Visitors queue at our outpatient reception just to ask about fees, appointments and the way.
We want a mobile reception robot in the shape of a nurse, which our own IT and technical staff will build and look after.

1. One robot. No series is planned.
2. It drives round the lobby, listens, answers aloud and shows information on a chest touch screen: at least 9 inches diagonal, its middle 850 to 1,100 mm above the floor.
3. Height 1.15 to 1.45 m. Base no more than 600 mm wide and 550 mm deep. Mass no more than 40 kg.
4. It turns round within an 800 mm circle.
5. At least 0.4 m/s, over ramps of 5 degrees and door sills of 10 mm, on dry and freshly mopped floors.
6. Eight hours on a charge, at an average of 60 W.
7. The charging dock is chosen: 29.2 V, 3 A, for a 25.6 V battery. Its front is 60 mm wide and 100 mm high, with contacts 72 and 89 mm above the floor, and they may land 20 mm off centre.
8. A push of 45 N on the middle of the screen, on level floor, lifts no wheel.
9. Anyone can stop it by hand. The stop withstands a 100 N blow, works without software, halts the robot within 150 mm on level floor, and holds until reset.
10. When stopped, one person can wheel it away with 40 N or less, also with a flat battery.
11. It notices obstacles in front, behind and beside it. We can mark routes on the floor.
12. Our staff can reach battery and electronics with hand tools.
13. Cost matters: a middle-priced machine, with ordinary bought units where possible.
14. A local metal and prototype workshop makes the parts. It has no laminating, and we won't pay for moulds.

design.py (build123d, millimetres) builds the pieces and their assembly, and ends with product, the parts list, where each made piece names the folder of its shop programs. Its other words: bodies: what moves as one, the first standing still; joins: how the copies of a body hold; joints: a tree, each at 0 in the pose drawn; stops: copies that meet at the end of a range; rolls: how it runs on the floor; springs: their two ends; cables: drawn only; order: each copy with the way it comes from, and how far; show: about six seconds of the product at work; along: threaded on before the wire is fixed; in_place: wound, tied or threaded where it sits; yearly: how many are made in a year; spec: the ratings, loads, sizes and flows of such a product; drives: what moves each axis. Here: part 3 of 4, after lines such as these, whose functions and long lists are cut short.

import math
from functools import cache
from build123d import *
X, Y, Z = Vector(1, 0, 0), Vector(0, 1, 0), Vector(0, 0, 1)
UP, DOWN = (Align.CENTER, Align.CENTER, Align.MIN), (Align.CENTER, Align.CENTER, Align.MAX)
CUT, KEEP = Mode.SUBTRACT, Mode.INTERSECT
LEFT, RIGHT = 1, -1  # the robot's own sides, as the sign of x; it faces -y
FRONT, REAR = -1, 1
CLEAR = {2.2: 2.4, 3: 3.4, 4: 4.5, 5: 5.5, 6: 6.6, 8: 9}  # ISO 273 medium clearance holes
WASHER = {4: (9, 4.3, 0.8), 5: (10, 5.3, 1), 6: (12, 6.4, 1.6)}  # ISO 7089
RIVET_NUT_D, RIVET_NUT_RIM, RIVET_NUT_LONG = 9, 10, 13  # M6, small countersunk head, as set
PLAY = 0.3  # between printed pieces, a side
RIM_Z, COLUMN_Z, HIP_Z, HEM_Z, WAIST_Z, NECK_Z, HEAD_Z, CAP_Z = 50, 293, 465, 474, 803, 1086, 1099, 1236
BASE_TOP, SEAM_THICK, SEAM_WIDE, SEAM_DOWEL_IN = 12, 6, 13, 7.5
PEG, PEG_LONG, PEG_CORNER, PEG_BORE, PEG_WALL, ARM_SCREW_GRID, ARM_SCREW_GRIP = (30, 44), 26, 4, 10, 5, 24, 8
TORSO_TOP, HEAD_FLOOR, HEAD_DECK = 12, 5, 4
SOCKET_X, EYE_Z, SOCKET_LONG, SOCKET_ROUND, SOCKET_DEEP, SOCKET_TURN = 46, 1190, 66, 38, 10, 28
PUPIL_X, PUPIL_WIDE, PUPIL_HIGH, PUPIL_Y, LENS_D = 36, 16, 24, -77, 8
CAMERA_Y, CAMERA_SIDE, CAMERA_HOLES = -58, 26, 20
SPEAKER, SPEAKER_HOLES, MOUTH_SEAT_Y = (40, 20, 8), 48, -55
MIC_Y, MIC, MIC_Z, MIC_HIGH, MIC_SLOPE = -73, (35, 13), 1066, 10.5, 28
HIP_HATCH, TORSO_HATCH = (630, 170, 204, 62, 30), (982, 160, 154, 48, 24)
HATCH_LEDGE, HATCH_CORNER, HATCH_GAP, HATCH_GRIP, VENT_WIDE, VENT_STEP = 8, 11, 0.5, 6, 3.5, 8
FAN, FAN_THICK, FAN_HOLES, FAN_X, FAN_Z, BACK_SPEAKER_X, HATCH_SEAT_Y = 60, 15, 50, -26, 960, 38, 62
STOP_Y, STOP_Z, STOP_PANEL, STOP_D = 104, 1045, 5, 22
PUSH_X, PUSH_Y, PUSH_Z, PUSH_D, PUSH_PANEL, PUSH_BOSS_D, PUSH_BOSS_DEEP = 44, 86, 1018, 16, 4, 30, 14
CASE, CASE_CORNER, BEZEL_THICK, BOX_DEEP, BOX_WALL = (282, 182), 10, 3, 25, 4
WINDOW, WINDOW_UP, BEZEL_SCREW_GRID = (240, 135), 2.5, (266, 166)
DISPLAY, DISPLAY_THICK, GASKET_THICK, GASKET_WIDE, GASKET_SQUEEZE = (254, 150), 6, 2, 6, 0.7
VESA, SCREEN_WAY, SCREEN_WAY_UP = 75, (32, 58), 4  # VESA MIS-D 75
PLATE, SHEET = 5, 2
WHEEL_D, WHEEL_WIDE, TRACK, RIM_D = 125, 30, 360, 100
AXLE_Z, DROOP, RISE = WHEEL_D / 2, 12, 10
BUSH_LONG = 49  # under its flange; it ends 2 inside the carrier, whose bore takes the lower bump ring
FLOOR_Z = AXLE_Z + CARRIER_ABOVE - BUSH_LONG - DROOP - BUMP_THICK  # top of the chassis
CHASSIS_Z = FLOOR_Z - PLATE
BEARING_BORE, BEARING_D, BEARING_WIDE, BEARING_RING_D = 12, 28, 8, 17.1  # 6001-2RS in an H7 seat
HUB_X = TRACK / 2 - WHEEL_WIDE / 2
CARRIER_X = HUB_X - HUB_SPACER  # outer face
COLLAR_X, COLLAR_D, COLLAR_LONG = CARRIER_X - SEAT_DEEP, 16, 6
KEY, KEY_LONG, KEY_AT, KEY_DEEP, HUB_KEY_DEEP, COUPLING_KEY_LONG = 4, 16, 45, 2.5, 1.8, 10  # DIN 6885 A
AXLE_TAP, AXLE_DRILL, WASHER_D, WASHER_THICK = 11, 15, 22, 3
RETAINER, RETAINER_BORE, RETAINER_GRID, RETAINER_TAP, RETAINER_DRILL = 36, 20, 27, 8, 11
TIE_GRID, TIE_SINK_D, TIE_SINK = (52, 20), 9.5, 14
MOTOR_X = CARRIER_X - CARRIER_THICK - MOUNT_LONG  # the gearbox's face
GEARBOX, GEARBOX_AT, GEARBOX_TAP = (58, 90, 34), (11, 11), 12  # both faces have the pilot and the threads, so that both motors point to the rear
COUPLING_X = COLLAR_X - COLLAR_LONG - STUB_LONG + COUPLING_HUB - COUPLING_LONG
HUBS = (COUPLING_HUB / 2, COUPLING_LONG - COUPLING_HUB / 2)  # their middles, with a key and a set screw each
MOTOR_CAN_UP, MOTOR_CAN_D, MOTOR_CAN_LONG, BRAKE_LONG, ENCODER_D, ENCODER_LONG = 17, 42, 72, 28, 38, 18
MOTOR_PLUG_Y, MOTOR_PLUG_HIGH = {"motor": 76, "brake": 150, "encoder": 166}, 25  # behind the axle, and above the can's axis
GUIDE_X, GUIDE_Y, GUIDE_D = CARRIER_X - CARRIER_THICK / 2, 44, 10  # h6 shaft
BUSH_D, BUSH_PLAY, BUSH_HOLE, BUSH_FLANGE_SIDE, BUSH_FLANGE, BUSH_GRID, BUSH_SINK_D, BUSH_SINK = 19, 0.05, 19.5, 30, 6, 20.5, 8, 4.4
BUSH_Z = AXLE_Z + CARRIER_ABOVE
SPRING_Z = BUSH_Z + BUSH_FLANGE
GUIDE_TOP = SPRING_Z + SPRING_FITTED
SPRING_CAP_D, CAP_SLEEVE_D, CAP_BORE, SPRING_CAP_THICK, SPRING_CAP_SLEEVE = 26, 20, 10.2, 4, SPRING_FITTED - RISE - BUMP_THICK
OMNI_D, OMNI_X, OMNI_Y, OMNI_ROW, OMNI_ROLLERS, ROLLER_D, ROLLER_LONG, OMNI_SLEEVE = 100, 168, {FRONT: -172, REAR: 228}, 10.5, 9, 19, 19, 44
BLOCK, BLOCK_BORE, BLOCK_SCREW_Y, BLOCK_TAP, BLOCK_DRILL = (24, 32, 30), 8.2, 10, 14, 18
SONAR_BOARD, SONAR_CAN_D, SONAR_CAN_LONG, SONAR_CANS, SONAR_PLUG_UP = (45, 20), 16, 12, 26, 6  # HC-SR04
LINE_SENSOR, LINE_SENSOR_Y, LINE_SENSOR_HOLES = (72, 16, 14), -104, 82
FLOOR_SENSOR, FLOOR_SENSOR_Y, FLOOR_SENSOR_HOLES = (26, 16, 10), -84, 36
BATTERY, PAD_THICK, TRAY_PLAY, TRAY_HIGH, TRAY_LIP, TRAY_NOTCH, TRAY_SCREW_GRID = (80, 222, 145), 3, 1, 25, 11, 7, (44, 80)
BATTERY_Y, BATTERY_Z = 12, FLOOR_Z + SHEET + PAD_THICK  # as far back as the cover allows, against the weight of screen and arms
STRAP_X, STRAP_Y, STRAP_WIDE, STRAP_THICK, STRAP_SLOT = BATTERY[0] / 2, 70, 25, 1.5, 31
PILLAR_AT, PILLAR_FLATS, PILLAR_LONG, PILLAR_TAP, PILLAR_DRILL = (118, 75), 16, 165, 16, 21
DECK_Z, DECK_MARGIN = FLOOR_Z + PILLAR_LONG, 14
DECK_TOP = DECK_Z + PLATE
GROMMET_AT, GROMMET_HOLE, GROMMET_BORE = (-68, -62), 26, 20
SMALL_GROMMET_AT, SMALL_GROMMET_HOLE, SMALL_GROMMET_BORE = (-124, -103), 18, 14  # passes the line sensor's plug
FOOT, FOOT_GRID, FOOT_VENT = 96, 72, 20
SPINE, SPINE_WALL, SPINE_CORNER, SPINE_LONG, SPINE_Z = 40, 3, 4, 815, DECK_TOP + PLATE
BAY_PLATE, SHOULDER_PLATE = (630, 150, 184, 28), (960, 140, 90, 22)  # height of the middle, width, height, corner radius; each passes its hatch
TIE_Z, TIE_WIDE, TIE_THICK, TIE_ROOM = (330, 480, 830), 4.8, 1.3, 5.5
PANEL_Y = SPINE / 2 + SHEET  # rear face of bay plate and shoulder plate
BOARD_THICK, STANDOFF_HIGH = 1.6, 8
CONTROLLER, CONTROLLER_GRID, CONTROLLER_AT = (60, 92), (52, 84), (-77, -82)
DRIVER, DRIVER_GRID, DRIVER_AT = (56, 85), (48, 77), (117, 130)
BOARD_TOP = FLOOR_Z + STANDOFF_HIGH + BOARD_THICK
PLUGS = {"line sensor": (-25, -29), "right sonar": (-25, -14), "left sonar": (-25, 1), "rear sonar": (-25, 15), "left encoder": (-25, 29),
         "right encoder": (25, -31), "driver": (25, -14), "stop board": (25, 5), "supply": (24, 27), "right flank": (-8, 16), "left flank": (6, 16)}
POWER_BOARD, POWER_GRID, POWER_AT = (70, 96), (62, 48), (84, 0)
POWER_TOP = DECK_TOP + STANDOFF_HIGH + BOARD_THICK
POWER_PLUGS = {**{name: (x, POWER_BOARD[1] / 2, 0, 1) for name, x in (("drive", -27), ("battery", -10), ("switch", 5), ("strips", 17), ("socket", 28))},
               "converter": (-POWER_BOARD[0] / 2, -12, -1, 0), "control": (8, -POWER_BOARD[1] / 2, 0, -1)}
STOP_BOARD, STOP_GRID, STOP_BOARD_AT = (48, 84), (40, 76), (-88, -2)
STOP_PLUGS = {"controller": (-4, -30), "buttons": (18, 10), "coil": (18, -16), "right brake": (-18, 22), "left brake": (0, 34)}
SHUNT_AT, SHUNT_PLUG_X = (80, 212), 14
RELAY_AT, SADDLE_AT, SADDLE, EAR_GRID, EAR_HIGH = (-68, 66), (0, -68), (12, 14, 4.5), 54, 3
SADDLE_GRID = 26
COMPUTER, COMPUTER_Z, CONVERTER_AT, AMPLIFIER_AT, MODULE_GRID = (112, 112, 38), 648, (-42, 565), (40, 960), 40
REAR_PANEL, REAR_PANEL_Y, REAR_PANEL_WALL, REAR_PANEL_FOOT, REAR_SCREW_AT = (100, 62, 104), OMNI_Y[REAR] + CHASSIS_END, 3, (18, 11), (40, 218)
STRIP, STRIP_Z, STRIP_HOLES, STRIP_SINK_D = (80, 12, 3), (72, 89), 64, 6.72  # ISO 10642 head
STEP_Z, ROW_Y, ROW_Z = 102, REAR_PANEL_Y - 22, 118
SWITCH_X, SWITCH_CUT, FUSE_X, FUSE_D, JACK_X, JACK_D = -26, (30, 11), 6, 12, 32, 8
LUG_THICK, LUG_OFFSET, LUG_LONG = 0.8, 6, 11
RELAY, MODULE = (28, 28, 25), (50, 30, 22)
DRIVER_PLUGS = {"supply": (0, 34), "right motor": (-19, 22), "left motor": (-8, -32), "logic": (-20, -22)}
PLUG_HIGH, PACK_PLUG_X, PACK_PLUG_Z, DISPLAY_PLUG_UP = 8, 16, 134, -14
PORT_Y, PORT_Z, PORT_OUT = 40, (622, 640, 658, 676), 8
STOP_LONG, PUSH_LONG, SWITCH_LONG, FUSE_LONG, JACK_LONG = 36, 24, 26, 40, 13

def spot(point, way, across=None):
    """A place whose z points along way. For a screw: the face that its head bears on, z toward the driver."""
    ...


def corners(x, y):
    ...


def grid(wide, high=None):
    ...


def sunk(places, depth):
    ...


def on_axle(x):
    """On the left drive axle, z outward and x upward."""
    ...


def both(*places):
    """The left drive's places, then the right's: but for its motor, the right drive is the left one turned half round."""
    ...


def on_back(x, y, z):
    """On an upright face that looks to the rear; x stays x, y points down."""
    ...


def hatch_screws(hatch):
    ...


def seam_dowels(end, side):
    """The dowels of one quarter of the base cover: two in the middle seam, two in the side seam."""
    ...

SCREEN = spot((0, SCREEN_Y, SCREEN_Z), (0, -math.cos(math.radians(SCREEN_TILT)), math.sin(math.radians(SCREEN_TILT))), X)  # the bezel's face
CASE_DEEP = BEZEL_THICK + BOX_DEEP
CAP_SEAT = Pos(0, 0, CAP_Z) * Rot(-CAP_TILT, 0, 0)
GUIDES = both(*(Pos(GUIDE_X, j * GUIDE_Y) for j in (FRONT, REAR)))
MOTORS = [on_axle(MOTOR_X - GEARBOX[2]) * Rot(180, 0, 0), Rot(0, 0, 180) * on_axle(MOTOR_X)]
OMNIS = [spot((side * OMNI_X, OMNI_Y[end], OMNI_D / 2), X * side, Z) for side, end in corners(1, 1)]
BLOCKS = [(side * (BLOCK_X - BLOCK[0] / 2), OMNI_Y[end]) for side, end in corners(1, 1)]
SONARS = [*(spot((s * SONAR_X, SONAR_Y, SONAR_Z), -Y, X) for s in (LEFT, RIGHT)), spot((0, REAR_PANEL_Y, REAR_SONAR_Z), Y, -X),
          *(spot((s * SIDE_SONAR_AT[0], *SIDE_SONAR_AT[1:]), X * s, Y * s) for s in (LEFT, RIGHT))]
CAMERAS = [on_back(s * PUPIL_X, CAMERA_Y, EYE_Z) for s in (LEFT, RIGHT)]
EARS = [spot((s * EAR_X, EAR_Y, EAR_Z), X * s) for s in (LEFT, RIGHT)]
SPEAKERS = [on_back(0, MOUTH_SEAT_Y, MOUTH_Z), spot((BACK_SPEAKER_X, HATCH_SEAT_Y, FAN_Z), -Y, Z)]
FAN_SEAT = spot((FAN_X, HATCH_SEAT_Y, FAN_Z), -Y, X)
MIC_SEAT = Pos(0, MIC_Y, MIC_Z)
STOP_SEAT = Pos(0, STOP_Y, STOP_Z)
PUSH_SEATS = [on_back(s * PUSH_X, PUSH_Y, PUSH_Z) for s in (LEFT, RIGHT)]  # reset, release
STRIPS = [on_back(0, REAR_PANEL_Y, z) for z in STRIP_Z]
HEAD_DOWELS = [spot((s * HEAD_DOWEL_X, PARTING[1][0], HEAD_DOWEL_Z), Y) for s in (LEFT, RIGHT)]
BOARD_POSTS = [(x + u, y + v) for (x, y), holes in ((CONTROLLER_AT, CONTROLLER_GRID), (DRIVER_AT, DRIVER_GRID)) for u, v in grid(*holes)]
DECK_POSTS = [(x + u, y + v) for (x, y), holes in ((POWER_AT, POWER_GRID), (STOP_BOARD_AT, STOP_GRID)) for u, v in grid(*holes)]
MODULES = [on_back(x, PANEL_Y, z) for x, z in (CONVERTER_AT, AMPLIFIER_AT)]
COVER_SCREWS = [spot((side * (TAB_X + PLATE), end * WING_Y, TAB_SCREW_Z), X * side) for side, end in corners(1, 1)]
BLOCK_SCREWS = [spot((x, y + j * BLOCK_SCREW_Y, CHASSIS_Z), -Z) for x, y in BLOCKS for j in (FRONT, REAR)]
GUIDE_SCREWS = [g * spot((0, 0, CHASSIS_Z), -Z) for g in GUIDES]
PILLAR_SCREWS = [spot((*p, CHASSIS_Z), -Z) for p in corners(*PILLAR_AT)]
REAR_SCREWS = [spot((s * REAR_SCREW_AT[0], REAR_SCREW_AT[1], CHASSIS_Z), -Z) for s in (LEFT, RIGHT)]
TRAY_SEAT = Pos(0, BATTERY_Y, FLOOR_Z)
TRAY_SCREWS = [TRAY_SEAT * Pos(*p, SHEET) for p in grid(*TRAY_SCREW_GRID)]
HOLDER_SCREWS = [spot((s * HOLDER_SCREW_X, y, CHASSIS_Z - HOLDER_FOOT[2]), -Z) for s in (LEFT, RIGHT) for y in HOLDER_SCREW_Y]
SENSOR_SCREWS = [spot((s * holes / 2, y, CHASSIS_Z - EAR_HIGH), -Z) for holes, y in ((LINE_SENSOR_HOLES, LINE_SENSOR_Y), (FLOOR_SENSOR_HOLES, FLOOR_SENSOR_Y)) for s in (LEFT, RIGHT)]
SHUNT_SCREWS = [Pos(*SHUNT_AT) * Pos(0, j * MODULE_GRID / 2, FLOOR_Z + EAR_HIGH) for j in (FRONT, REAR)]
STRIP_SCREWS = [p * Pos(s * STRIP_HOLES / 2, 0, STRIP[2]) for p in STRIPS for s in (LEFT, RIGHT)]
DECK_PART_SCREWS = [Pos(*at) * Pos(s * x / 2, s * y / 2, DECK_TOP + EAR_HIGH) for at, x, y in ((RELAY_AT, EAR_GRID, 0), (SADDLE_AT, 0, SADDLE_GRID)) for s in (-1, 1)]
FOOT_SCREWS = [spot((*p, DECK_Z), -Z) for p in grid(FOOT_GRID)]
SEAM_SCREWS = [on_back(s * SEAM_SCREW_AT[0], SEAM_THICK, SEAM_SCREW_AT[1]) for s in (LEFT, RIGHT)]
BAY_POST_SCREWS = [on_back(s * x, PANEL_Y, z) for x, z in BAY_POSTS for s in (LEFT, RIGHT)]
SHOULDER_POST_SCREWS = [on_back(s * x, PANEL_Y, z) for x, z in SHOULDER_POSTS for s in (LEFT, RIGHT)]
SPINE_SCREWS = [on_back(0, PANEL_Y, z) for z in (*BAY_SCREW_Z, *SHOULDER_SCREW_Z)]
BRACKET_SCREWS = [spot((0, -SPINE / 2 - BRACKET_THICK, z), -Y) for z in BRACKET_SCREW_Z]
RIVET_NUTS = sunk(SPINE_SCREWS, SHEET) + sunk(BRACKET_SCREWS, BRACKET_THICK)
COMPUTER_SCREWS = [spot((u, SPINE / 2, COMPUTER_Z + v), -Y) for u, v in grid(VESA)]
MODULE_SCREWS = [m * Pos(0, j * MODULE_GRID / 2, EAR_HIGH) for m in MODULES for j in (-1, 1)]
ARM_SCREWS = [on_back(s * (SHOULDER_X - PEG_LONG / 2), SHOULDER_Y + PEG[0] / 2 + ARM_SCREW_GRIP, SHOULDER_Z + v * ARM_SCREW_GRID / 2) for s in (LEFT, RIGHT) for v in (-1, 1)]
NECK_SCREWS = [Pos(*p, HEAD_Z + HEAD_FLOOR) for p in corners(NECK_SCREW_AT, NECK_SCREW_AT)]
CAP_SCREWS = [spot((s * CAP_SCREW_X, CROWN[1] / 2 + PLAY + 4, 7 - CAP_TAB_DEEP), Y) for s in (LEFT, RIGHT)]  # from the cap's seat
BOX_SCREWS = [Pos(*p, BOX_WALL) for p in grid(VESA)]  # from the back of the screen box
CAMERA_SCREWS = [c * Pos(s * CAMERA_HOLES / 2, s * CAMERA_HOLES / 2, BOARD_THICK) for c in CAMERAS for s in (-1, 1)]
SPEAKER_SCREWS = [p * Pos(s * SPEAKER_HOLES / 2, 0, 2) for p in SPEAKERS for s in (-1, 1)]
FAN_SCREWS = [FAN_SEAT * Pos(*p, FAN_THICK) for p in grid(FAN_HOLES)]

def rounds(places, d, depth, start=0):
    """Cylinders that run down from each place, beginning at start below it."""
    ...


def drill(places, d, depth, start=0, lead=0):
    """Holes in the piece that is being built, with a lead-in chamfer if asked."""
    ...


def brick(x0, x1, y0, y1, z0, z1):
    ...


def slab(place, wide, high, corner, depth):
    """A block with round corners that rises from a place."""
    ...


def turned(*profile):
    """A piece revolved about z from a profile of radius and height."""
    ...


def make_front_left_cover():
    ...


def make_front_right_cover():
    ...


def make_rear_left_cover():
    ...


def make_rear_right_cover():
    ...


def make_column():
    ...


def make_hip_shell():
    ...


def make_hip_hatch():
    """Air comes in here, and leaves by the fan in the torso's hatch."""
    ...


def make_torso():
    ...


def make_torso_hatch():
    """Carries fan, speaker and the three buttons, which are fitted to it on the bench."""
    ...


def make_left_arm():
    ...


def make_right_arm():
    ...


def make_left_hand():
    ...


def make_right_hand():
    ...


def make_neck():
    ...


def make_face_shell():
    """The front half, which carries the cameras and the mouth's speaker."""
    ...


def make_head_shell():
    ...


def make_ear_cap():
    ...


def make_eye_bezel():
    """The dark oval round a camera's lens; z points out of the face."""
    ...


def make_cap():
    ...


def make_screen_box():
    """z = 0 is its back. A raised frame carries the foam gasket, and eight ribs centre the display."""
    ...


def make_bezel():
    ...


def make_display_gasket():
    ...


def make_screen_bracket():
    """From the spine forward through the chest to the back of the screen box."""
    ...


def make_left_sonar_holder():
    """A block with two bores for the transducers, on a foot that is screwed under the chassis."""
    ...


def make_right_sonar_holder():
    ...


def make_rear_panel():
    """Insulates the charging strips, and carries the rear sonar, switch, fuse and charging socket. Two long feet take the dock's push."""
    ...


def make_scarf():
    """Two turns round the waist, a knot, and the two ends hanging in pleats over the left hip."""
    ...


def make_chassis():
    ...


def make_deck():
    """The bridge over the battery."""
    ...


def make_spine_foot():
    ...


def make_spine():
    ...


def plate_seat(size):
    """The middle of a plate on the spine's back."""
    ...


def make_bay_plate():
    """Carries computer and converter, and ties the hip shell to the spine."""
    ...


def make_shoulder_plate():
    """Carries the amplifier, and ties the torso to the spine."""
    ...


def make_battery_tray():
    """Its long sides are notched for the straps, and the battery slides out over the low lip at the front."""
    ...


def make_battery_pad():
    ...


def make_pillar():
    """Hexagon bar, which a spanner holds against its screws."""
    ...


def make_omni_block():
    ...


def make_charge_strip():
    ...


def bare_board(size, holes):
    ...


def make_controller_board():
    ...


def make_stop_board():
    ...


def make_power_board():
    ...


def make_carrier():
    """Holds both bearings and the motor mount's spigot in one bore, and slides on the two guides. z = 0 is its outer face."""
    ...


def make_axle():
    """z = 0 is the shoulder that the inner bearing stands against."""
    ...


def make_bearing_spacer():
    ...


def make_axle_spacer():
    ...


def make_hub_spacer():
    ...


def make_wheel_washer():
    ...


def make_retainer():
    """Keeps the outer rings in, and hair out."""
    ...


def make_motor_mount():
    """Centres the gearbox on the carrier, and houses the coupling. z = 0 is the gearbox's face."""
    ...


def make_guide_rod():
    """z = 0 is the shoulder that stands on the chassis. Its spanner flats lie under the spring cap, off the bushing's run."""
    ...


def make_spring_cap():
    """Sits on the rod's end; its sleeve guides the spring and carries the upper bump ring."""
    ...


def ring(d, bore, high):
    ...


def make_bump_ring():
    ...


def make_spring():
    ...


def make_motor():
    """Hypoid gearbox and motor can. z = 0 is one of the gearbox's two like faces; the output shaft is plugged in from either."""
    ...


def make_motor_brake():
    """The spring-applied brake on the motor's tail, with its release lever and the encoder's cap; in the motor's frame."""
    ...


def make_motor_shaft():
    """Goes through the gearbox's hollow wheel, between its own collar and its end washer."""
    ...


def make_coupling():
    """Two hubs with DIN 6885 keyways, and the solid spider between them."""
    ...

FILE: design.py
def make_guide_bush():
    """Its flange seats the spring. z = 0 is the flange's underside; the balls are left out"""
    with BuildPart() as bush:
        add(slab(Location(), BUSH_FLANGE_SIDE, BUSH_FLANGE_SIDE, 3, BUSH_FLANGE))
        Cylinder(BUSH_D / 2, BUSH_LONG, align=DOWN)
        Hole((GUIDE_D + BUSH_PLAY) / 2)
        with Locations(*((*p, BUSH_FLANGE) for p in grid(BUSH_GRID))):
            CounterBoreHole(CLEAR[4] / 2, BUSH_SINK_D / 2, BUSH_SINK, BUSH_FLANGE)
    return bush.part


def make_key(long):
    with BuildPart() as key:
        with BuildSketch(Plane.YZ):
            SlotOverall(long, KEY, rotation=90)
        extrude(amount=KEY)
    return key.part


def make_wheel_centre():
    """Bore 12 H7 with a DIN 6885 keyway."""
    half, rim = WHEEL_WIDE / 2, RIM_D / 2
    side = [(BEARING_BORE / 2, half), (15, half), (17, 4), (rim - 7, 4), (rim - 5, half), (rim, half)]
    with BuildPart() as centre:
        add(turned(*side, *((r, -z) for r, z in reversed(side))))
        add(brick(0, BEARING_BORE / 2 + HUB_KEY_DEEP, -KEY / 2, KEY / 2, -half, half), mode=CUT)
        with PolarLocations(30, 6):
            Hole(8)
    return centre.part


def make_tyre():
    with BuildPart() as tyre:
        Cylinder(WHEEL_D / 2, WHEEL_WIDE)
        fillet(tyre.edges().filter_by(GeomType.CIRCLE), 6)
        Hole(RIM_D / 2)
    return tyre.part


def make_omni_hub():
    """Two discs, half a pitch apart, whose ribs carry the rollers' pins."""
    with BuildPart() as disc:
        Cylinder(OMNI_D / 2 - 1, ROLLER_D - 1)
        fillet(disc.edges().filter_by(GeomType.CIRCLE), 6)
        with PolarLocations(OMNI_D / 2, OMNI_ROLLERS):
            Box(2 * ROLLER_D + 1, ROLLER_LONG + 0.6, 2 * ROLLER_D, mode=CUT)
        Torus((OMNI_D - ROLLER_D) / 2, 2, mode=CUT)
    with BuildPart() as hub:
        Cylinder(20, 2 * OMNI_ROW + ROLLER_D)
        with Locations(*roller_rows()):
            add(disc.part)
        Hole(6.05)
    return hub.part


def roller_rows():
    return [Pos(0, 0, -OMNI_ROW), Pos(0, 0, OMNI_ROW) * Rot(0, 0, 180 / OMNI_ROLLERS)]


def make_roller_row():
    """Nine barrels that follow the wheel's circle; their pins are drawn as one ring"""
    pitch, half = (OMNI_D - ROLLER_D) / 2, ROLLER_LONG / 2
    end = math.sqrt((OMNI_D / 2) ** 2 - half**2) - pitch
    with BuildPart() as barrel:
        with BuildSketch():
            with BuildLine():
                ThreePointArc((end, -half), (ROLLER_D / 2, 0), (end, half))
                Polyline((end, half), (0, half), (0, -half), (end, -half))
            make_face()
        revolve(axis=Axis.Y)
    with BuildPart() as row:
        Torus(pitch, 1.9)
        with PolarLocations(pitch, OMNI_ROLLERS):
            add(barrel.part)
    return row.part


def make_omni_sleeve():
    """The inner rings of the omni wheel's two bearings, with their spacer."""
    half, hub = OMNI_SLEEVE / 2, OMNI_ROW + ROLLER_D / 2 + 0.5
    return turned((4.1, -half), (8, -half), (8, -hub), (6, -hub), (6, hub), (8, hub), (8, half), (4.1, half))


def socket(place, wide, high, out):
    """A keyed socket with its plug's body, standing out of a unit's face."""
    return slab(place, wide, high, 1, out) - slab(place * Pos(0, high / 2), 2, 2, 0.5, out)


def make_battery():
    with BuildPart() as battery:
        Box(*BATTERY, align=UP)
        fillet(battery.edges(), 3)
        add(socket(on_back(PACK_PLUG_X, BATTERY[1] / 2, PACK_PLUG_Z - BATTERY_Z), 16, 8, 5))
    return battery.part


def make_strap():
    """Round the battery and through the chassis, with its buckle at the side."""
    high = BATTERY_Z + BATTERY[2] - CHASSIS_Z
    with BuildPart() as strap:
        with BuildSketch(Plane.XZ):
            with Locations((0, high / 2)):
                RectangleRounded(2 * (STRAP_X + STRAP_THICK), high + 2 * STRAP_THICK, 1 + STRAP_THICK)
                RectangleRounded(2 * STRAP_X, high, 1, mode=CUT)
        extrude(amount=STRAP_WIDE / 2, both=True)
        add(slab(spot((STRAP_X + STRAP_THICK, 0, high - 22), X, Z), 26, STRAP_WIDE + 6, 3, 5))
    return strap.part


def eared(size, ears, hole, turn=0):
    """A unit's case with two screw ears along x (turn: along y)."""
    with BuildPart() as case:
        add(slab(Location(), *size[:2], 2, size[2]))
        add(slab(Rot(0, 0, turn), ears + 2.5 * hole, 3 * hole, 3, EAR_HIGH))
        drill([Rot(0, 0, turn) * Pos(s * ears / 2, 0, EAR_HIGH) for s in (-1, 1)], hole, EAR_HIGH)
    return case.part


def make_cable_saddle():
    long, wide, high = SADDLE
    with BuildPart() as saddle:
        add(eared((long, wide + 4, high + 2), SADDLE_GRID, CLEAR[4], 90))
        add(brick(-long, long, -wide / 2, wide / 2, 0, high), mode=CUT)
    return saddle.part


def make_cable_tie():
    """Round the spine and the cables that lie on its two sides."""
    half = SPINE / 2
    corner = half - SPINE_CORNER * (1 - math.tan(math.pi / 8))
    side = [(corner, half), (half + TIE_ROOM, corner - TIE_ROOM), (half + TIE_ROOM, TIE_ROOM - corner), (corner, -half)]
    with BuildPart() as tie:
        with BuildSketch() as band:
            Polygon(*((-x, y) for x, y in side), *reversed(side), align=None)
            room = fillet(band.vertices(), SPINE_CORNER)
            offset(amount=TIE_THICK)
            add(room, mode=CUT)
        extrude(amount=TIE_WIDE)
        add(brick(-4, 4, -half - TIE_THICK, -half - 6, 0, TIE_WIDE))
    return tie.part


def make_rivet_nut():
    """The bulge that it forms behind the wall is left out"""
    r, rim = RIVET_NUT_D / 2, RIVET_NUT_RIM / 2
    return turned((3, -RIVET_NUT_LONG), (r, -RIVET_NUT_LONG), (r, r - rim), (rim, 0), (3.3, 0), (3.3, -5), (3, -5))


def make_cable_lug():
    """A ring terminal, bent square; its barrel points along z."""
    with BuildPart() as lug:
        with BuildSketch():
            SlotCenterPoint((LUG_OFFSET / 2, 0), (0, 0), 5.5)
            Circle(1.6, mode=CUT)
        extrude(amount=LUG_THICK)
        with Locations((LUG_OFFSET, 0)):
            Cylinder(2, LUG_LONG, align=UP)
    return lug.part

def make_relay():
    return eared(RELAY, EAR_GRID, CLEAR[4])


def make_converter():
    with BuildPart() as converter:
        add(eared(MODULE, MODULE_GRID, CLEAR[3], 90))
        add([brick(x - 1.5, x + 1.5, -MODULE[1], MODULE[1], MODULE[2] - 3, MODULE[2]) for x in range(-18, 19, 6)], mode=CUT)
    return converter.part


def make_amplifier():
    return eared(MODULE, MODULE_GRID, CLEAR[3], 90)


def make_shunt_regulator():
    """Its case is the resistor's, and gives the heat to the chassis."""
    with BuildPart() as shunt:
        add([eared(MODULE, MODULE_GRID, CLEAR[3], 90), socket(Pos(SHUNT_PLUG_X, 0, MODULE[2]), 16, 8, PLUG_HIGH)])
    return shunt.part


def make_computer():
    """z = 0 is the face with the four VESA 75 threads; its ports are on both sides."""
    with BuildPart() as computer:
        add(slab(Location(), *COMPUTER[:2], 8, COMPUTER[2]))
        add([slab(Pos(0, y, COMPUTER[2]), 70, 3, 1, -2) for y in range(-30, 31, 6)], mode=CUT)
        add([socket(spot((s * COMPUTER[0] / 2, COMPUTER_Z - z, PORT_Y - PANEL_Y), X * s, Y), 13, 7, PORT_OUT) for s in (LEFT, RIGHT) for z in PORT_Z])
        drill([spot((*p, 0), -Z) for p in grid(VESA)], 4, 6)
    return computer.part


def make_driver():
    with BuildPart() as driver:
        add(bare_board(DRIVER, DRIVER_GRID))
        add([slab(Pos(0, 0, BOARD_THICK), 44, 26, 1, 14), *(socket(Pos(*p, BOARD_THICK), 18 if p[0] == 0 else 12, 8, PLUG_HIGH) for p in DRIVER_PLUGS.values())])
        add([brick(x - 1.5, x + 1.5, -14, 14, 6, 20) for x in range(-18, 19, 6)], mode=CUT)
    return driver.part


def make_sonar():
    """z = 0 is the holder's face."""
    back = 1 - SONAR_CAN_LONG
    with BuildPart() as sonar:
        add(slab(Pos(0, 0, back), *SONAR_BOARD, 1, -BOARD_THICK))
        cans = [Pos(s * SONAR_CANS / 2, 0, 1) for s in (-1, 1)]
        add([*rounds(cans, SONAR_CAN_D, SONAR_CAN_LONG), slab(Pos(0, SONAR_BOARD[1] / 2, back - BOARD_THICK), 11, 2 * SONAR_PLUG_UP, 0.5, -3)])
        drill(cans, SONAR_CAN_D - 3, 1.5)
    return sonar.part


def make_line_sensor():
    """Hangs under the chassis; z points at the floor."""
    with BuildPart() as sensor:
        add(eared(LINE_SENSOR, LINE_SENSOR_HOLES, CLEAR[3]))
        drill([Pos(x, 0, LINE_SENSOR[2]) for x in range(-28, 29, 14)], 5, 1)
    return sensor.part


def make_floor_sensor():
    """Hangs under the chassis like the line sensor; z points at the floor."""
    with BuildPart() as sensor:
        add(eared(FLOOR_SENSOR, FLOOR_SENSOR_HOLES, CLEAR[3]))
        drill([Pos(0, 0, FLOOR_SENSOR[2])], 8, 2)
    return sensor.part


def make_lamp():
    with BuildPart() as lamp:
        Box(9, 6, 5, align=UP)
        fillet(lamp.faces().sort_by(Axis.Z)[-1].edges(), 1.5)
    return lamp.part


def make_display():
    """z = 0 is the glass; the controller and its sockets lie behind."""
    with BuildPart() as display:
        Box(*DISPLAY, DISPLAY_THICK, align=DOWN)
        add([slab(Pos(0, 0, -DISPLAY_THICK), 150, 90, 4, -8), socket(Pos(0, DISPLAY_PLUG_UP - WINDOW_UP, -DISPLAY_THICK - 8), 26, 12, -4)])
    return display.part


def make_camera():
    with BuildPart() as camera:
        add(slab(Location(), CAMERA_SIDE, CAMERA_SIDE, 2, BOARD_THICK))
        add([*rounds([Location()], LENS_D, CAMERA_Y - PUPIL_Y - 0.5), socket(Pos(0, 0, BOARD_THICK), 9, 5, 4)])
        drill([Pos(s * CAMERA_HOLES / 2, s * CAMERA_HOLES / 2, BOARD_THICK) for s in (-1, 1)], CLEAR[2.2], BOARD_THICK)
    return camera.part


def make_speaker():
    with BuildPart() as speaker:
        add([slab(Location(), *SPEAKER[:2], 4, SPEAKER[2]), slab(Location(), SPEAKER_HOLES + 7, 8, 3, 2)])
        add(slab(Location(), SPEAKER[0] - 6, SPEAKER[1] - 6, 6, 1), mode=CUT)
        drill([Pos(s * SPEAKER_HOLES / 2, 0, 2) for s in (-1, 1)], CLEAR[2.2], 2)
    return speaker.part


def make_microphone():
    with BuildPart() as microphone:
        add(slab(Location(), MIC[0] - 2 * PLAY, MIC[1] - 2 * PLAY, MIC[1] / 2 - 0.5, 20))
        split(bisect_by=Plane(Pos(0, 0, MIC_HIGH) * Rot(MIC_SLOPE, 0, 0)), keep=Keep.BOTTOM)
    return microphone.part


def make_fan():
    """Frame, struts and hub; the blades are left out"""
    with BuildPart() as fan:
        with BuildSketch():
            RectangleRounded(FAN, FAN, 4)
            Circle(FAN / 2 - 1.5, mode=CUT)
            Circle(13)
            with PolarLocations(20, 7):
                Rectangle(18, 3, mode=Mode.ADD)
            with Locations(*grid(FAN_HOLES)):
                Circle(CLEAR[3] / 2, mode=CUT)
        extrude(amount=FAN_THICK)
    return fan.part


def make_stop_button():
    """z = 0 is the panel's face."""
    return turned((0, -STOP_LONG), (9, -STOP_LONG), (9, -16), (STOP_D / 2, -16), (STOP_D / 2, 0), (14.5, 0), (14.5, 7), (10, 7), (10, 13), (20, 15), (20, 21), (15, 25), (0, 27))


def make_push_button():
    """Its cap lies flush in the rim; z = 0 is the panel's face."""
    r = PUSH_D / 2
    return turned((0, -PUSH_LONG), (r - 1.5, -PUSH_LONG), (r - 1.5, -14), (r, -14), (r, 0), (r + 2, 0), (r + 2, 2), (r + 1, 3), (r - 1, 3), (r - 1, 2.5), (0, 2.5))


def panel_nut(thread, across_flats, high):
    with BuildPart() as nut:
        with BuildSketch():
            RegularPolygon(across_flats / 2, 6, major_radius=False)
            Circle(thread / 2, mode=CUT)
        extrude(amount=high)
    return nut.part


def make_main_switch():
    """Snaps into its cut-out; z = 0 is the panel's face."""
    wide, high = (size - 0.2 for size in SWITCH_CUT)
    with BuildPart() as switch:
        Box(wide + 3, high + 3, 2, align=UP)
        Box(wide, high, SWITCH_LONG - 8, align=DOWN)
        with BuildSketch(Plane.XZ):
            Polygon((-12, 2), (12, 2), (12, 6.5), (0, 4), (-12, 3), align=None)
            for s in (-1, 1):
                Polygon(*[(s * wide / 2, -REAR_PANEL_WALL), (s * (wide / 2 + 0.8), -REAR_PANEL_WALL), (s * wide / 2, -12)][::s], align=None)
        extrude(amount=4, both=True)
        with Locations((-5, 0, 8 - SWITCH_LONG), (5, 0, 8 - SWITCH_LONG)):
            Box(0.8, 6.3, 8, align=DOWN)
    return switch.part


def make_fuse_holder():
    return turned((0, -FUSE_LONG), (5, -FUSE_LONG), (5, -11), (FUSE_D / 2, -11), (FUSE_D / 2, 0), (7.5, 0), (7.5, 2), (5.5, 2), (5.5, 8), (0, 8))


def make_charge_socket():
    return turned((0, -JACK_LONG), (3.25, -JACK_LONG), (3.25, -8), (JACK_D / 2, -8), (JACK_D / 2, 0), (5, 0), (5, 2), (2.85, 2), (2.85, -7), (1, -7), (1, 0), (0, 0))


def grommet(hole, way):
    """Pushed in from above, until its barb is through the plate."""
    bore, neck = way / 2, hole / 2
    return turned((bore, -3), (neck - 0.5, -3), (neck + 0.8, 0), (neck, 0), (neck, PLATE), (neck + 2, PLATE), (neck + 2, PLATE + 2), (bore, PLATE + 2))


def make_standoff():
    with BuildPart() as standoff:
        add(panel_nut(3, 5, STANDOFF_HIGH))
        Cylinder(1.5, 2, align=UP)
        Cylinder(1.5, PLATE, align=DOWN)
    return standoff.part


@cache
def standard(name):
    """Screws, nuts, washers, inserts and dowels by their standard's name."""
    kind, size = name.split()
    d, long = (*map(float, size.lstrip("M").split("x")), 0)[:2]
    r, tip = d / 2, min(0.12 * d, 0.6)
    if kind == "INSERT":
        return turned((r, -long), (r + 0.5, -long), (r + 0.5, 0), (r, 0))
    if kind == "ISO7089":
        return ring(*WASHER[d])
    if kind == "ISO2338":
        return turned((0, 0), (r - 0.3, 0), (r, 0.3), (r, long - 0.3), (r - 0.3, long), (0, long))
    if kind == "ISO10511":
        rim, low, top = {3: (2.6, 2.4, 4), 8: (6.1, 6.8, 9.2)}[d]
        with BuildPart() as nut:
            add([standard(f"ISO4032 {size}"), turned((r, low), (rim, low), (rim, top - 0.15 * rim), (0.85 * rim, top), (r, top))])
        return nut.part
    if kind in ("ISO4032", "ISO4035"):
        return panel_nut(d, {3: 5.5, 8: 13}[d], {3: 2.4, 8: 6.8}[d] if kind == "ISO4032" else 4)
    shank = [(0, -long), (r - tip, -long), (r, tip - long)]
    if kind == "ISO4762":
        rim = {3: 2.75, 4: 3.5, 5: 4.25, 6: 5, 8: 6.5}[d]
        head, top = [(r, 0), (rim, 0), (rim, 0.9 * d), (rim - 0.1 * d, d)], d
    elif kind == "ISO7380":
        rim = {3: 2.85, 4: 3.8, 5: 4.75, 6: 5.25, 8: 7}[d]
        head, top = [(r, 0), (rim, 0), (rim, 0.08 * d), (0.9 * rim, 0.22 * d), (0.5 * rim, 0.55 * d)], 0.55 * d
    elif kind == "TAPPING":
        shank, head, top = [(0, -long), (0.1 * d, -long), (r, 0.8 * d - long)], [(r, 0), (0.95 * d, 0), (0.95 * d, 0.48 * d), (0.62 * d, 0.83 * d)], 0.83 * d
    else:
        head, top = ([(r, -0.62 * d), (1.12 * d, 0)] if kind == "ISO10642" else [(r, 0)]), 0
    with BuildPart() as screw:
        add(turned(*shank, *head, (0, top)))
        with BuildSketch(Plane.XY.offset(top)):
            RegularPolygon(0.3 * d, 6, major_radius=False)
        extrude(amount=-0.4 * d, mode=CUT)
    return screw.part


# ---------------------------------------------------------------- standard parts: name, then standard and places
BOX_BACK = SCREEN * Pos(0, 0, -CASE_DEEP)
BEZEL_SCREWS = [SCREEN * Pos(*p) for p in grid(*BEZEL_SCREW_GRID)]
HATCH_SCREWS = hatch_screws(HIP_HATCH) + hatch_screws(TORSO_HATCH)
KEY_SEAT = Pos(BEARING_BORE / 2 - KEY_DEEP, 0)
SET_SCREWS = [on_axle(COUPLING_X + z) * KEY_SEAT * spot((KEY + 6, 0, 0), X) for z in HUBS]  # they bear on the keys
LUGS = [spot((STRIP_HOLES / 2, REAR_PANEL_Y - REAR_PANEL_WALL - 2.4, z), -Y, -X) for z in STRIP_Z]  # between two nuts, so that the contact doesn't rest on nylon
SEAM_DOWELS = [*seam_dowels(FRONT, LEFT)[0], *seam_dowels(REAR, LEFT)[0], *seam_dowels(REAR, LEFT)[1], *seam_dowels(REAR, RIGHT)[1]]
# Screws in metal threads that have no lock nut go in with medium thread locker, those in the axles and couplings too
STANDARD = {
    "Cover screw": ("ISO7380 M5x12", COVER_SCREWS),  # a straight driver reaches them level under the rim
    "Cover insert": ("INSERT M5x8", sunk(COVER_SCREWS, PLATE)),
    "Seam dowel": ("ISO2338 3x8", sunk(SEAM_DOWELS, 4)),
    "Seam screw": ("ISO7380 M5x12", SEAM_SCREWS),
    "Seam insert": ("INSERT M5x8", sunk(SEAM_SCREWS, SEAM_THICK)),
    "Block screw": ("ISO7380 M6x16", BLOCK_SCREWS),
    "Omni screw": ("ISO4762 M8x80", [p * Pos(0, 0, OMNI_SLEEVE / 2) for p in OMNIS]),
    "Omni nut": ("ISO10511 M8", [p * Rot(180, 0, 0) * Pos(0, 0, OMNI_SLEEVE / 2 + BLOCK[0]) for p in OMNIS]),
    "Guide washer": ("ISO7089 M5", GUIDE_SCREWS),
    "Guide screw": ("ISO7380 M5x16", sunk(GUIDE_SCREWS, -WASHER[5][2])),
    "Bush screw": ("ISO4762 M4x10", [g * Pos(*p, SPRING_Z - BUSH_SINK) for g in GUIDES for p in grid(BUSH_GRID)]),
    "Spring screw": ("ISO7380 M5x16", [g * Pos(0, 0, GUIDE_TOP + SPRING_CAP_THICK) for g in GUIDES]),
    "Retainer screw": ("ISO7380 M3x8", both(*(on_axle(CARRIER_X + SHEET) * Pos(*p) for p in grid(RETAINER_GRID)))),
    "Tie screw": ("ISO4762 M5x70", both(*(on_axle(CARRIER_X - TIE_SINK) * Pos(*p) for p in grid(*reversed(TIE_GRID))))),
    "Set screw": ("ISO4026 M4x6", both(*SET_SCREWS)),
    "Wheel screw": ("ISO4762 M5x12", both(on_axle(HUB_X + WHEEL_WIDE + WASHER_THICK))),
    "Tray screw": ("ISO7380 M4x6", TRAY_SCREWS),
    "Holder screw": ("ISO4762 M3x8", HOLDER_SCREWS),
    "Sensor screw": ("ISO7380 M3x6", SENSOR_SCREWS),
    "Shunt screw": ("ISO7380 M3x6", SHUNT_SCREWS),
    "Board screw": ("ISO7380 M3x6", [Pos(*p, BOARD_TOP) for p in BOARD_POSTS] + [Pos(*p, POWER_TOP) for p in DECK_POSTS]),
    "Panel screw": ("ISO7380 M5x12", REAR_SCREWS),
    "Panel insert": ("INSERT M5x8", sunk(REAR_SCREWS, PLATE)),
    "Strip screw": ("ISO10642 M3x12", STRIP_SCREWS),
    "Strip nut": ("ISO4032 M3", sunk(STRIP_SCREWS, STRIP[2] + REAR_PANEL_WALL + 2.4)),
    "Lug nut": ("ISO4032 M3", [p * Pos(0, 0, LUG_THICK) for p in LUGS]),
    "Pillar screw": ("ISO7380 M8x16", PILLAR_SCREWS),
    "Deck screw": ("ISO7380 M8x16", [Pos(*p, DECK_TOP) for p in corners(*PILLAR_AT)]),
    "Foot screw": ("ISO7380 M8x25", FOOT_SCREWS),
    "Foot nut": ("ISO10511 M8", [Pos(*p, SPINE_Z) for p in grid(FOOT_GRID)]),
    "Ear screw": ("ISO4762 M4x8", DECK_PART_SCREWS),
    "Spine washer": ("ISO7089 M6", SPINE_SCREWS),
    "Spine screw": ("ISO7380 M6x16", sunk(SPINE_SCREWS, -WASHER[6][2])),
    "Post screw": ("ISO7380 M5x10", BAY_POST_SCREWS + SHOULDER_POST_SCREWS),
    "Post insert": ("INSERT M5x8", sunk(BAY_POST_SCREWS + SHOULDER_POST_SCREWS, SHEET)),
    "Computer screw": ("ISO7380 M4x6", COMPUTER_SCREWS),
    "Module screw": ("ISO7380 M3x10", MODULE_SCREWS),
    "Module nut": ("ISO10511 M3", [p * Rot(180, 0, 0) for p in sunk(MODULE_SCREWS, EAR_HIGH + SHEET)]),
    "Hatch screw": ("ISO7380 M4x12", HATCH_SCREWS),
    "Hatch insert": ("INSERT M4x8", sunk(HATCH_SCREWS, HATCH_GRIP)),
    "Arm screw": ("ISO4762 M5x16", ARM_SCREWS),
    "Arm insert": ("INSERT M5x8", sunk(ARM_SCREWS, ARM_SCREW_GRIP)),
    "Bracket screw": ("ISO4762 M6x16", BRACKET_SCREWS),
    "Box screw": ("ISO7380 M4x8", [BOX_BACK * p for p in BOX_SCREWS]),
    "Bezel screw": ("ISO7380 M3x8", BEZEL_SCREWS),
    "Bezel insert": ("INSERT M3x6", sunk(BEZEL_SCREWS, BEZEL_THICK)),
    "Neck washer": ("ISO7089 M4", NECK_SCREWS),
    "Neck screw": ("ISO4762 M4x25", sunk(NECK_SCREWS, -WASHER[4][2])),
    "Neck insert": ("INSERT M4x8", sunk(NECK_SCREWS, HEAD_Z + HEAD_FLOOR - NECK_Z)),
    "Head dowel": ("ISO2338 3x8", sunk(HEAD_DOWELS, 4)),
    "Cap screw": ("ISO4762 M3x10", [CAP_SEAT * p for p in CAP_SCREWS]),
    "Cap insert": ("INSERT M3x6", sunk([CAP_SEAT * p for p in CAP_SCREWS], 4 + PLAY)),
    "Camera screw": ("TAPPING 2.2x6.5", CAMERA_SCREWS),
    "Speaker screw": ("TAPPING 2.2x6.5", SPEAKER_SCREWS),
    "Fan screw": ("TAPPING 2.9x22", FAN_SCREWS),
    "Socket nut": ("ISO4035 M8x1", [on_back(JACK_X, ROW_Y - REAR_PANEL_WALL - 4, ROW_Z)]),
}


def fitted(name):
    return [place * standard(STANDARD[name][0]) for place in STANDARD[name][1]]


def each(places, piece):
    return [place * piece for place in places]


if __name__ == "__main__":
    bearings = both(on_axle(COLLAR_X), on_axle(CARRIER_X - BEARING_WIDE))
    wheels = both(on_axle(TRACK / 2))
    bump_ring = make_bump_ring()
    assembly = Compound(children=[
        Pos(0, 0, CHASSIS_Z) * make_chassis(),  # Chassis-1
        *each([Pos(*p, FLOOR_Z) for p in BLOCKS], make_omni_block()),  # Omni block
        *each(OMNIS, make_omni_sleeve()),  # Omni sleeve
        *each(OMNIS, make_omni_hub()),  # Omni hub
        *each([p * row for p in OMNIS for row in roller_rows()], make_roller_row()),  # Omni rollers
        *each([g * Pos(0, 0, FLOOR_Z) for g in GUIDES], make_guide_rod()),  # Guide rod
        *each([g * Pos(0, 0, BUSH_Z) for g in GUIDES], make_guide_bush()),  # Guide bush
        *each([g * Pos(0, 0, SPRING_Z) for g in GUIDES], make_spring()),  # Spring
        *each([g * Pos(0, 0, GUIDE_TOP) for g in GUIDES], make_spring_cap()),  # Spring cap
        *each([g * Pos(0, 0, z) for z in (FLOOR_Z, SPRING_Z + RISE) for g in GUIDES], bump_ring),  # Bump ring
        *each(both(on_axle(CARRIER_X)), make_carrier()),  # Carrier
        *each(bearings, ring(BEARING_D, BEARING_RING_D + 0.1, BEARING_WIDE)),  # Bearing outer ring
        *each(bearings, ring(BEARING_RING_D, BEARING_BORE, BEARING_WIDE)),  # Bearing inner ring
        *each(both(on_axle(COLLAR_X + BEARING_WIDE)), make_bearing_spacer()),  # Bearing spacer
        *each(both(on_axle(COLLAR_X + BEARING_WIDE)), make_axle_spacer()),  # Axle spacer
        *each(both(on_axle(CARRIER_X)), make_retainer()),  # Retainer
        *each(both(on_axle(COLLAR_X)), make_axle()),  # Axle
        *each(both(on_axle(CARRIER_X)), make_hub_spacer()),  # Hub spacer
        *each(both(on_axle(COLLAR_X + KEY_AT) * KEY_SEAT), make_key(KEY_LONG)),  # Key
        *each(both(*(on_axle(COUPLING_X + z) * KEY_SEAT for z in HUBS)), make_key(COUPLING_KEY_LONG)),  # Coupling key
        *each(wheels, make_wheel_centre()),  # Wheel centre
        *each(wheels, make_tyre()),  # Tyre
        *each(both(on_axle(HUB_X + WHEEL_WIDE)), make_wheel_washer()),  # Wheel washer
        *each(both(on_axle(MOTOR_X)), make_motor_mount()),  # Motor mount
        *each(MOTORS, make_motor()),  # Gearmotor
        *each(MOTORS, make_motor_brake()),  # Motor brake
        *each(both(on_axle(MOTOR_X)), make_motor_shaft()),  # Gearmotor shaft
        *each(both(on_axle(COUPLING_X)), make_coupling()),  # Coupling
        TRAY_SEAT * make_battery_tray(),  # Battery tray-1
        TRAY_SEAT * Pos(0, 0, SHEET) * make_battery_pad(),  # Battery pad-1
        Pos(0, BATTERY_Y, BATTERY_Z) * make_battery(),  # Battery-1
        *each([Pos(0, BATTERY_Y + j * STRAP_Y, CHASSIS_Z) for j in (FRONT, REAR)], make_strap()),  # Battery strap
        *each([Pos(*p, FLOOR_Z) for p in BOARD_POSTS] + [Pos(*p, DECK_TOP) for p in DECK_POSTS], make_standoff()),  # Standoff
        Pos(*CONTROLLER_AT, FLOOR_Z + STANDOFF_HIGH) * make_controller_board(),  # Controller board-1
        Pos(*DRIVER_AT, FLOOR_Z + STANDOFF_HIGH) * make_driver(),  # Motor driver-1
        Pos(*SHUNT_AT, FLOOR_Z) * make_shunt_regulator(),  # Shunt regulator-1
        make_left_sonar_holder(),  # Left sonar holder-1
        make_right_sonar_holder(),  # Right sonar holder-1
        *each(SONARS, make_sonar()),  # Sonar
        spot((0, LINE_SENSOR_Y, CHASSIS_Z), -Z, X) * make_line_sensor(),  # Line sensor-1
        spot((0, LINE_SENSOR_Y - LINE_SENSOR[1] / 2, CHASSIS_Z - LINE_SENSOR[2] + 3), -Y, X) * make_lamp(),  # Line sensor lamp-1
        spot((0, FLOOR_SENSOR_Y, CHASSIS_Z), -Z, X) * make_floor_sensor(),  # Floor sensor-1
        make_rear_panel(),  # Rear panel-1
        *each(STRIPS, make_charge_strip()),  # Charge strip
        *each(LUGS, make_cable_lug()),  # Cable lug
        on_back(SWITCH_X, ROW_Y, ROW_Z) * make_main_switch(),  # Main switch-1
        on_back(FUSE_X, ROW_Y, ROW_Z) * make_fuse_holder(),  # Fuse holder-1
        on_back(FUSE_X, ROW_Y - REAR_PANEL_WALL - 3, ROW_Z) * panel_nut(FUSE_D, 15, 3),  # Fuse holder nut-1
        on_back(JACK_X, ROW_Y, ROW_Z) * make_charge_socket(),  # Charge socket-1
        *each([Pos(*p, FLOOR_Z) for p in corners(*PILLAR_AT)], make_pillar()),  # Pillar
        Pos(0, 0, DECK_Z) * make_deck(),  # Deck-1
        Pos(*GROMMET_AT, DECK_Z) * grommet(GROMMET_HOLE, GROMMET_BORE),  # Grommet-1
        Pos(*SMALL_GROMMET_AT, CHASSIS_Z) * grommet(SMALL_GROMMET_HOLE, SMALL_GROMMET_BORE),  # Small grommet-1
        Pos(*POWER_AT, DECK_TOP + STANDOFF_HIGH) * make_power_board(),  # Power board-1
        Pos(*STOP_BOARD_AT, DECK_TOP + STANDOFF_HIGH) * make_stop_board(),  # Stop board-1
        Pos(*SADDLE_AT, DECK_TOP) * make_cable_saddle(),  # Cable saddle-1
        Pos(*RELAY_AT, DECK_TOP) * make_relay(),  # Relay-1
        Pos(0, 0, DECK_TOP) * make_spine_foot(),  # Spine foot-1
        Pos(0, 0, SPINE_Z) * make_spine(),  # Spine-1
        *each(RIVET_NUTS, make_rivet_nut()),  # Rivet nut
        *each([Pos(0, 0, z) for z in TIE_Z], make_cable_tie()),  # Cable tie
        make_front_left_cover(),  # Front left cover-1
        make_front_right_cover(),  # Front right cover-1
        make_rear_left_cover(),  # Rear left cover-1
        make_rear_right_cover(),  # Rear right cover-1
        make_column(),  # Column-1
        make_hip_shell(),  # Hip shell-1
        make_hip_hatch(),  # Hip hatch-1
        plate_seat(BAY_PLATE) * make_bay_plate(),  # Bay plate-1
        on_back(0, PANEL_Y, COMPUTER_Z) * make_computer(),  # Computer-1
        MODULES[0] * make_converter(),  # Converter-1
        make_torso(),  # Torso-1
        make_torso_hatch(),  # Torso hatch-1
        plate_seat(SHOULDER_PLATE) * make_shoulder_plate(),  # Shoulder plate-1
        MODULES[1] * make_amplifier(),  # Amplifier-1
        FAN_SEAT * make_fan(),  # Fan-1
        *each(SPEAKERS, make_speaker()),  # Speaker
        MIC_SEAT * make_microphone(),  # Microphone-1
        STOP_SEAT * make_stop_button(),  # Stop button-1
        STOP_SEAT * Pos(0, 0, -STOP_PANEL - 4) * panel_nut(STOP_D, 25, 4),  # Stop button nut-1

        PUSH_SEATS[0] * make_push_button(),  # Reset button-1
        PUSH_SEATS[1] * make_push_button(),  # Release button-1
        *each(sunk(PUSH_SEATS, PUSH_PANEL + 3), panel_nut(PUSH_D, 19, 3)),  # Push button nut
        make_left_arm(),  # Left arm-1
        make_right_arm(),  # Right arm-1
        make_left_hand(),  # Left hand-1
        make_right_hand(),  # Right hand-1
        make_screen_bracket(),  # Screen bracket-1
        BOX_BACK * make_screen_box(),  # Screen box-1
        SCREEN * Pos(0, WINDOW_UP, -BEZEL_THICK - DISPLAY_THICK - GASKET_THICK + GASKET_SQUEEZE) * make_display_gasket(),  # Display gasket-1
        SCREEN * Pos(0, WINDOW_UP, -BEZEL_THICK) * make_display(),  # Display-1
        SCREEN * Pos(0, 0, -BEZEL_THICK) * make_bezel(),  # Bezel-1
        Pos(0, 0, NECK_Z) * make_neck(),  # Neck-1
        make_head_shell(),  # Head shell-1
        make_face_shell(),  # Face-1
        *each(EARS, make_ear_cap()),  # Ear cap
        *each([c * Pos(0, 0, -4) * Rot(180, 0, 0) for c in CAMERAS], make_eye_bezel()),  # Eye bezel
        *each(CAMERAS, make_camera()),  # Camera
        CAP_SEAT * make_cap(),  # Cap-1
        make_scarf(),  # Scarf-1
        *fitted("Cover screw"),  # Cover screw
        *fitted("Cover insert"),  # Cover insert
        *fitted("Seam dowel"),  # Seam dowel
        *fitted("Seam screw"),  # Seam screw
        *fitted("Seam insert"),  # Seam insert
        *fitted("Block screw"),  # Block screw
        *fitted("Omni screw"),  # Omni screw
        *fitted("Omni nut"),  # Omni nut
        *fitted("Guide washer"),  # Guide washer
        *fitted("Guide screw"),  # Guide screw
        *fitted("Bush screw"),  # Bush screw
        *fitted("Spring screw"),  # Spring screw
        *fitted("Retainer screw"),  # Retainer screw
        *fitted("Tie screw"),  # Tie screw
        *fitted("Set screw"),  # Set screw
        *fitted("Wheel screw"),  # Wheel screw
        *fitted("Tray screw"),  # Tray screw
        *fitted("Holder screw"),  # Holder screw
        *fitted("Sensor screw"),  # Sensor screw
        *fitted("Shunt screw"),  # Shunt screw
        *fitted("Board screw"),  # Board screw
        *fitted("Panel screw"),  # Panel screw
        *fitted("Panel insert"),  # Panel insert
        *fitted("Strip screw"),  # Strip screw
        *fitted("Strip nut"),  # Strip nut
        *fitted("Lug nut"),  # Lug nut
        *fitted("Pillar screw"),  # Pillar screw
        *fitted("Deck screw"),  # Deck screw
        *fitted("Foot screw"),  # Foot screw
        *fitted("Foot nut"),  # Foot nut
        *fitted("Ear screw"),  # Ear screw
        *fitted("Spine washer"),  # Spine washer
        *fitted("Spine screw"),  # Spine screw
        *fitted("Post screw"),  # Post screw
        *fitted("Post insert"),  # Post insert
        *fitted("Computer screw"),  # Computer screw
        *fitted("Module screw"),  # Module screw
        *fitted("Module nut"),  # Module nut
        *fitted("Hatch screw"),  # Hatch screw
        *fitted("Hatch insert"),  # Hatch insert
        *fitted("Arm screw"),  # Arm screw
        *fitted("Arm insert"),  # Arm insert
        *fitted("Bracket screw"),  # Bracket screw
        *fitted("Box screw"),  # Box screw
        *fitted("Bezel screw"),  # Bezel screw
        *fitted("Bezel insert"),  # Bezel insert
        *fitted("Neck washer"),  # Neck washer
        *fitted("Neck screw"),  # Neck screw
        *fitted("Neck insert"),  # Neck insert
        *fitted("Head dowel"),  # Head dowel
        *fitted("Cap screw"),  # Cap screw
        *fitted("Cap insert"),  # Cap insert
        *fitted("Camera screw"),  # Camera screw
        *fitted("Speaker screw"),  # Speaker screw
        *fitted("Fan screw"),  # Fan screw
        *fitted("Socket nut"),  # Socket nut
    ])


# ---------------------------------------------------------------- wiring
def lead(d, colour, *way, ends_on=None):
    """A cable along straight runs with round bends. ends_on: the moving body that carries its last bend and its end."""
    way, through = [Vector(p) for p in way], []
    runs = [(b - a).normalized() for a, b in zip(way, way[1:])]
    through.append((way[0], runs[0]))
    for corner, before, after in zip(way[1:], runs, runs[1:]):
        reach = BEND * d * math.tan(math.radians(before.get_angle(after)) / 2)
        through += [(corner - before * reach, before), (corner + after * reach, after)]
    through.append((way[-1], runs[-1]))
    return {"d": d, "finish": f"{colour} plastic", "through": [[ends_on if ends_on and k >= len(through) - 2 else "body", [round(v, 1) for v in p], [round(v, 3) for v in w]] for k, (p, w) in enumerate(through)]}


def from_plug(name, z, board=CONTROLLER_AT, plugs=PLUGS, top=BOARD_TOP):
    """From a board's plug straight up to a height."""
    x, y = (a + b for a, b in zip(board, plugs[name]))
    return [(x, y, top + PLUG_HIGH), (x, y, z)]


def from_driver(name, z, aside=0):
    """aside: how far a single core lies from the plug's middle."""
    return [(x + aside, y, at) for x, y, at in from_plug(name, z, DRIVER_AT, DRIVER_PLUGS)]


def from_stop_board(name, z):
    return from_plug(name, z, STOP_BOARD_AT, STOP_PLUGS, POWER_TOP)


def to_motor(side, name, z):
    """From a height down into the socket of a motor, its brake or its encoder."""
    x, y = side * (MOTOR_X - GEARBOX[2] / 2), MOTOR_PLUG_Y[name]
    return [(x, y, z), (x, y, AXLE_Z + MOTOR_CAN_UP + MOTOR_PLUG_HIGH)]


def to_shunt(z, aside):
    x, y = SHUNT_AT[0] + SHUNT_PLUG_X + aside, SHUNT_AT[1]
    return [(x, y, z), (x, y, FLOOR_Z + MODULE[2] + PLUG_HIGH)]


def from_relay(aside, y):
    """From a terminal on the relay's back straight out."""
    return [(RELAY_AT[0] + aside, at, RELAY_Z) for at in (RELAY_AT[1] + RELAY[1] / 2, y)]


def to_stop_button(x, y):
    """From a y straight back to the stop button's terminals."""
    return [(x, y, STOP_TERMINAL_Z), (x, STOP_Y - math.sqrt(9**2 - x**2), STOP_TERMINAL_Z)]


def from_port(side, k, x):
    """From a port of the computer out to the side."""
    return [(side * (COMPUTER[0] / 2 + PORT_OUT), PORT_Y, PORT_Z[k]), (side * x, PORT_Y, PORT_Z[k])]


def up_spine(x, y, low, high):
    return [(x, y, low), (x, y, high)]


def to_display(x):
    return [tuple((SCREEN * Pos(x, DISPLAY_PLUG_UP, -deep)).position) for deep in (85, BEZEL_THICK + DISPLAY_THICK + 12)]


def to_camera(side):
    return [(side * 9, 0, 1062), (side * 9, 0, 1125), (side * PUPIL_X, -20, EYE_Z), (side * PUPIL_X, CAMERA_Y + BOARD_THICK + 4, EYE_Z)]


def from_power(name, out, aside=0):
    """From a plug of the power board straight out. aside: how far a single core lies from the plug's middle."""
    x, y, u, v = POWER_PLUGS[name]
    return [(POWER_AT[0] + x + u * far + aside * v, POWER_AT[1] + y + v * far - aside * u, POWER_TOP + 5) for far in (0, out)]


def down_rear(name, z, aside=0):
    """From a plug of the power board over the deck's rear edge and down to a height."""
    way = from_power(name, 56, aside)
    return [*way, (*way[-1][:2], z)]


def to_row(x, y, long):
    """From a y straight back to a terminal of switch, fuse holder or socket."""
    return [(x, y, ROW_Z), (x, ROW_Y - long, ROW_Z)]


def to_sonar(k, z):
    """From a height down into a sonar's plug."""
    top = (SONARS[k] * Pos(0, SONAR_BOARD[1] / 2 + SONAR_PLUG_UP, -SONAR_CAN_LONG - 2)).position
    return [(top.X, top.Y, z), tuple(top)]


def over_deck(d, lane, start, end):
    """Up round the deck's front edge, through the saddle, and down again: the battery's way out stays free."""
    y, z = SADDLE_AT[1] + lane, DECK_TOP + d / 2 + 0.2
    return [(*start, 150), (*start, z + 12), (-22 - lane / 2, y, z), (22 + lane / 2, y, z), (*end, z + 12), (*end, 150)]


def on_spine(side, d, y, low, high):
    """Along a side of the spine, under its ties."""
    return up_spine(side * (SPINE + d + 0.4) / 2, y, low, high)


BEND = 3.4  # bend radius in diameters
PAIR = (("red", -1.5), ("black", 1.5))
PACK_Y, RELAY_Z, STOP_TERMINAL_Z = BATTERY_Y + BATTERY[1] / 2 + 5, POWER_TOP + 5, STOP_Z - STOP_LONG + 6
LUG_ENDS = [tuple((p * Pos(LUG_OFFSET, 0, LUG_LONG)).position) for p in LUGS]
CONVERTER_SIDE, AMPLIFIER_LOW, AMPLIFIER_HIGH = CONVERTER_AT[0] - MODULE[0] / 2, AMPLIFIER_AT[1] - MODULE[1] / 2, AMPLIFIER_AT[1] + MODULE[1] / 2
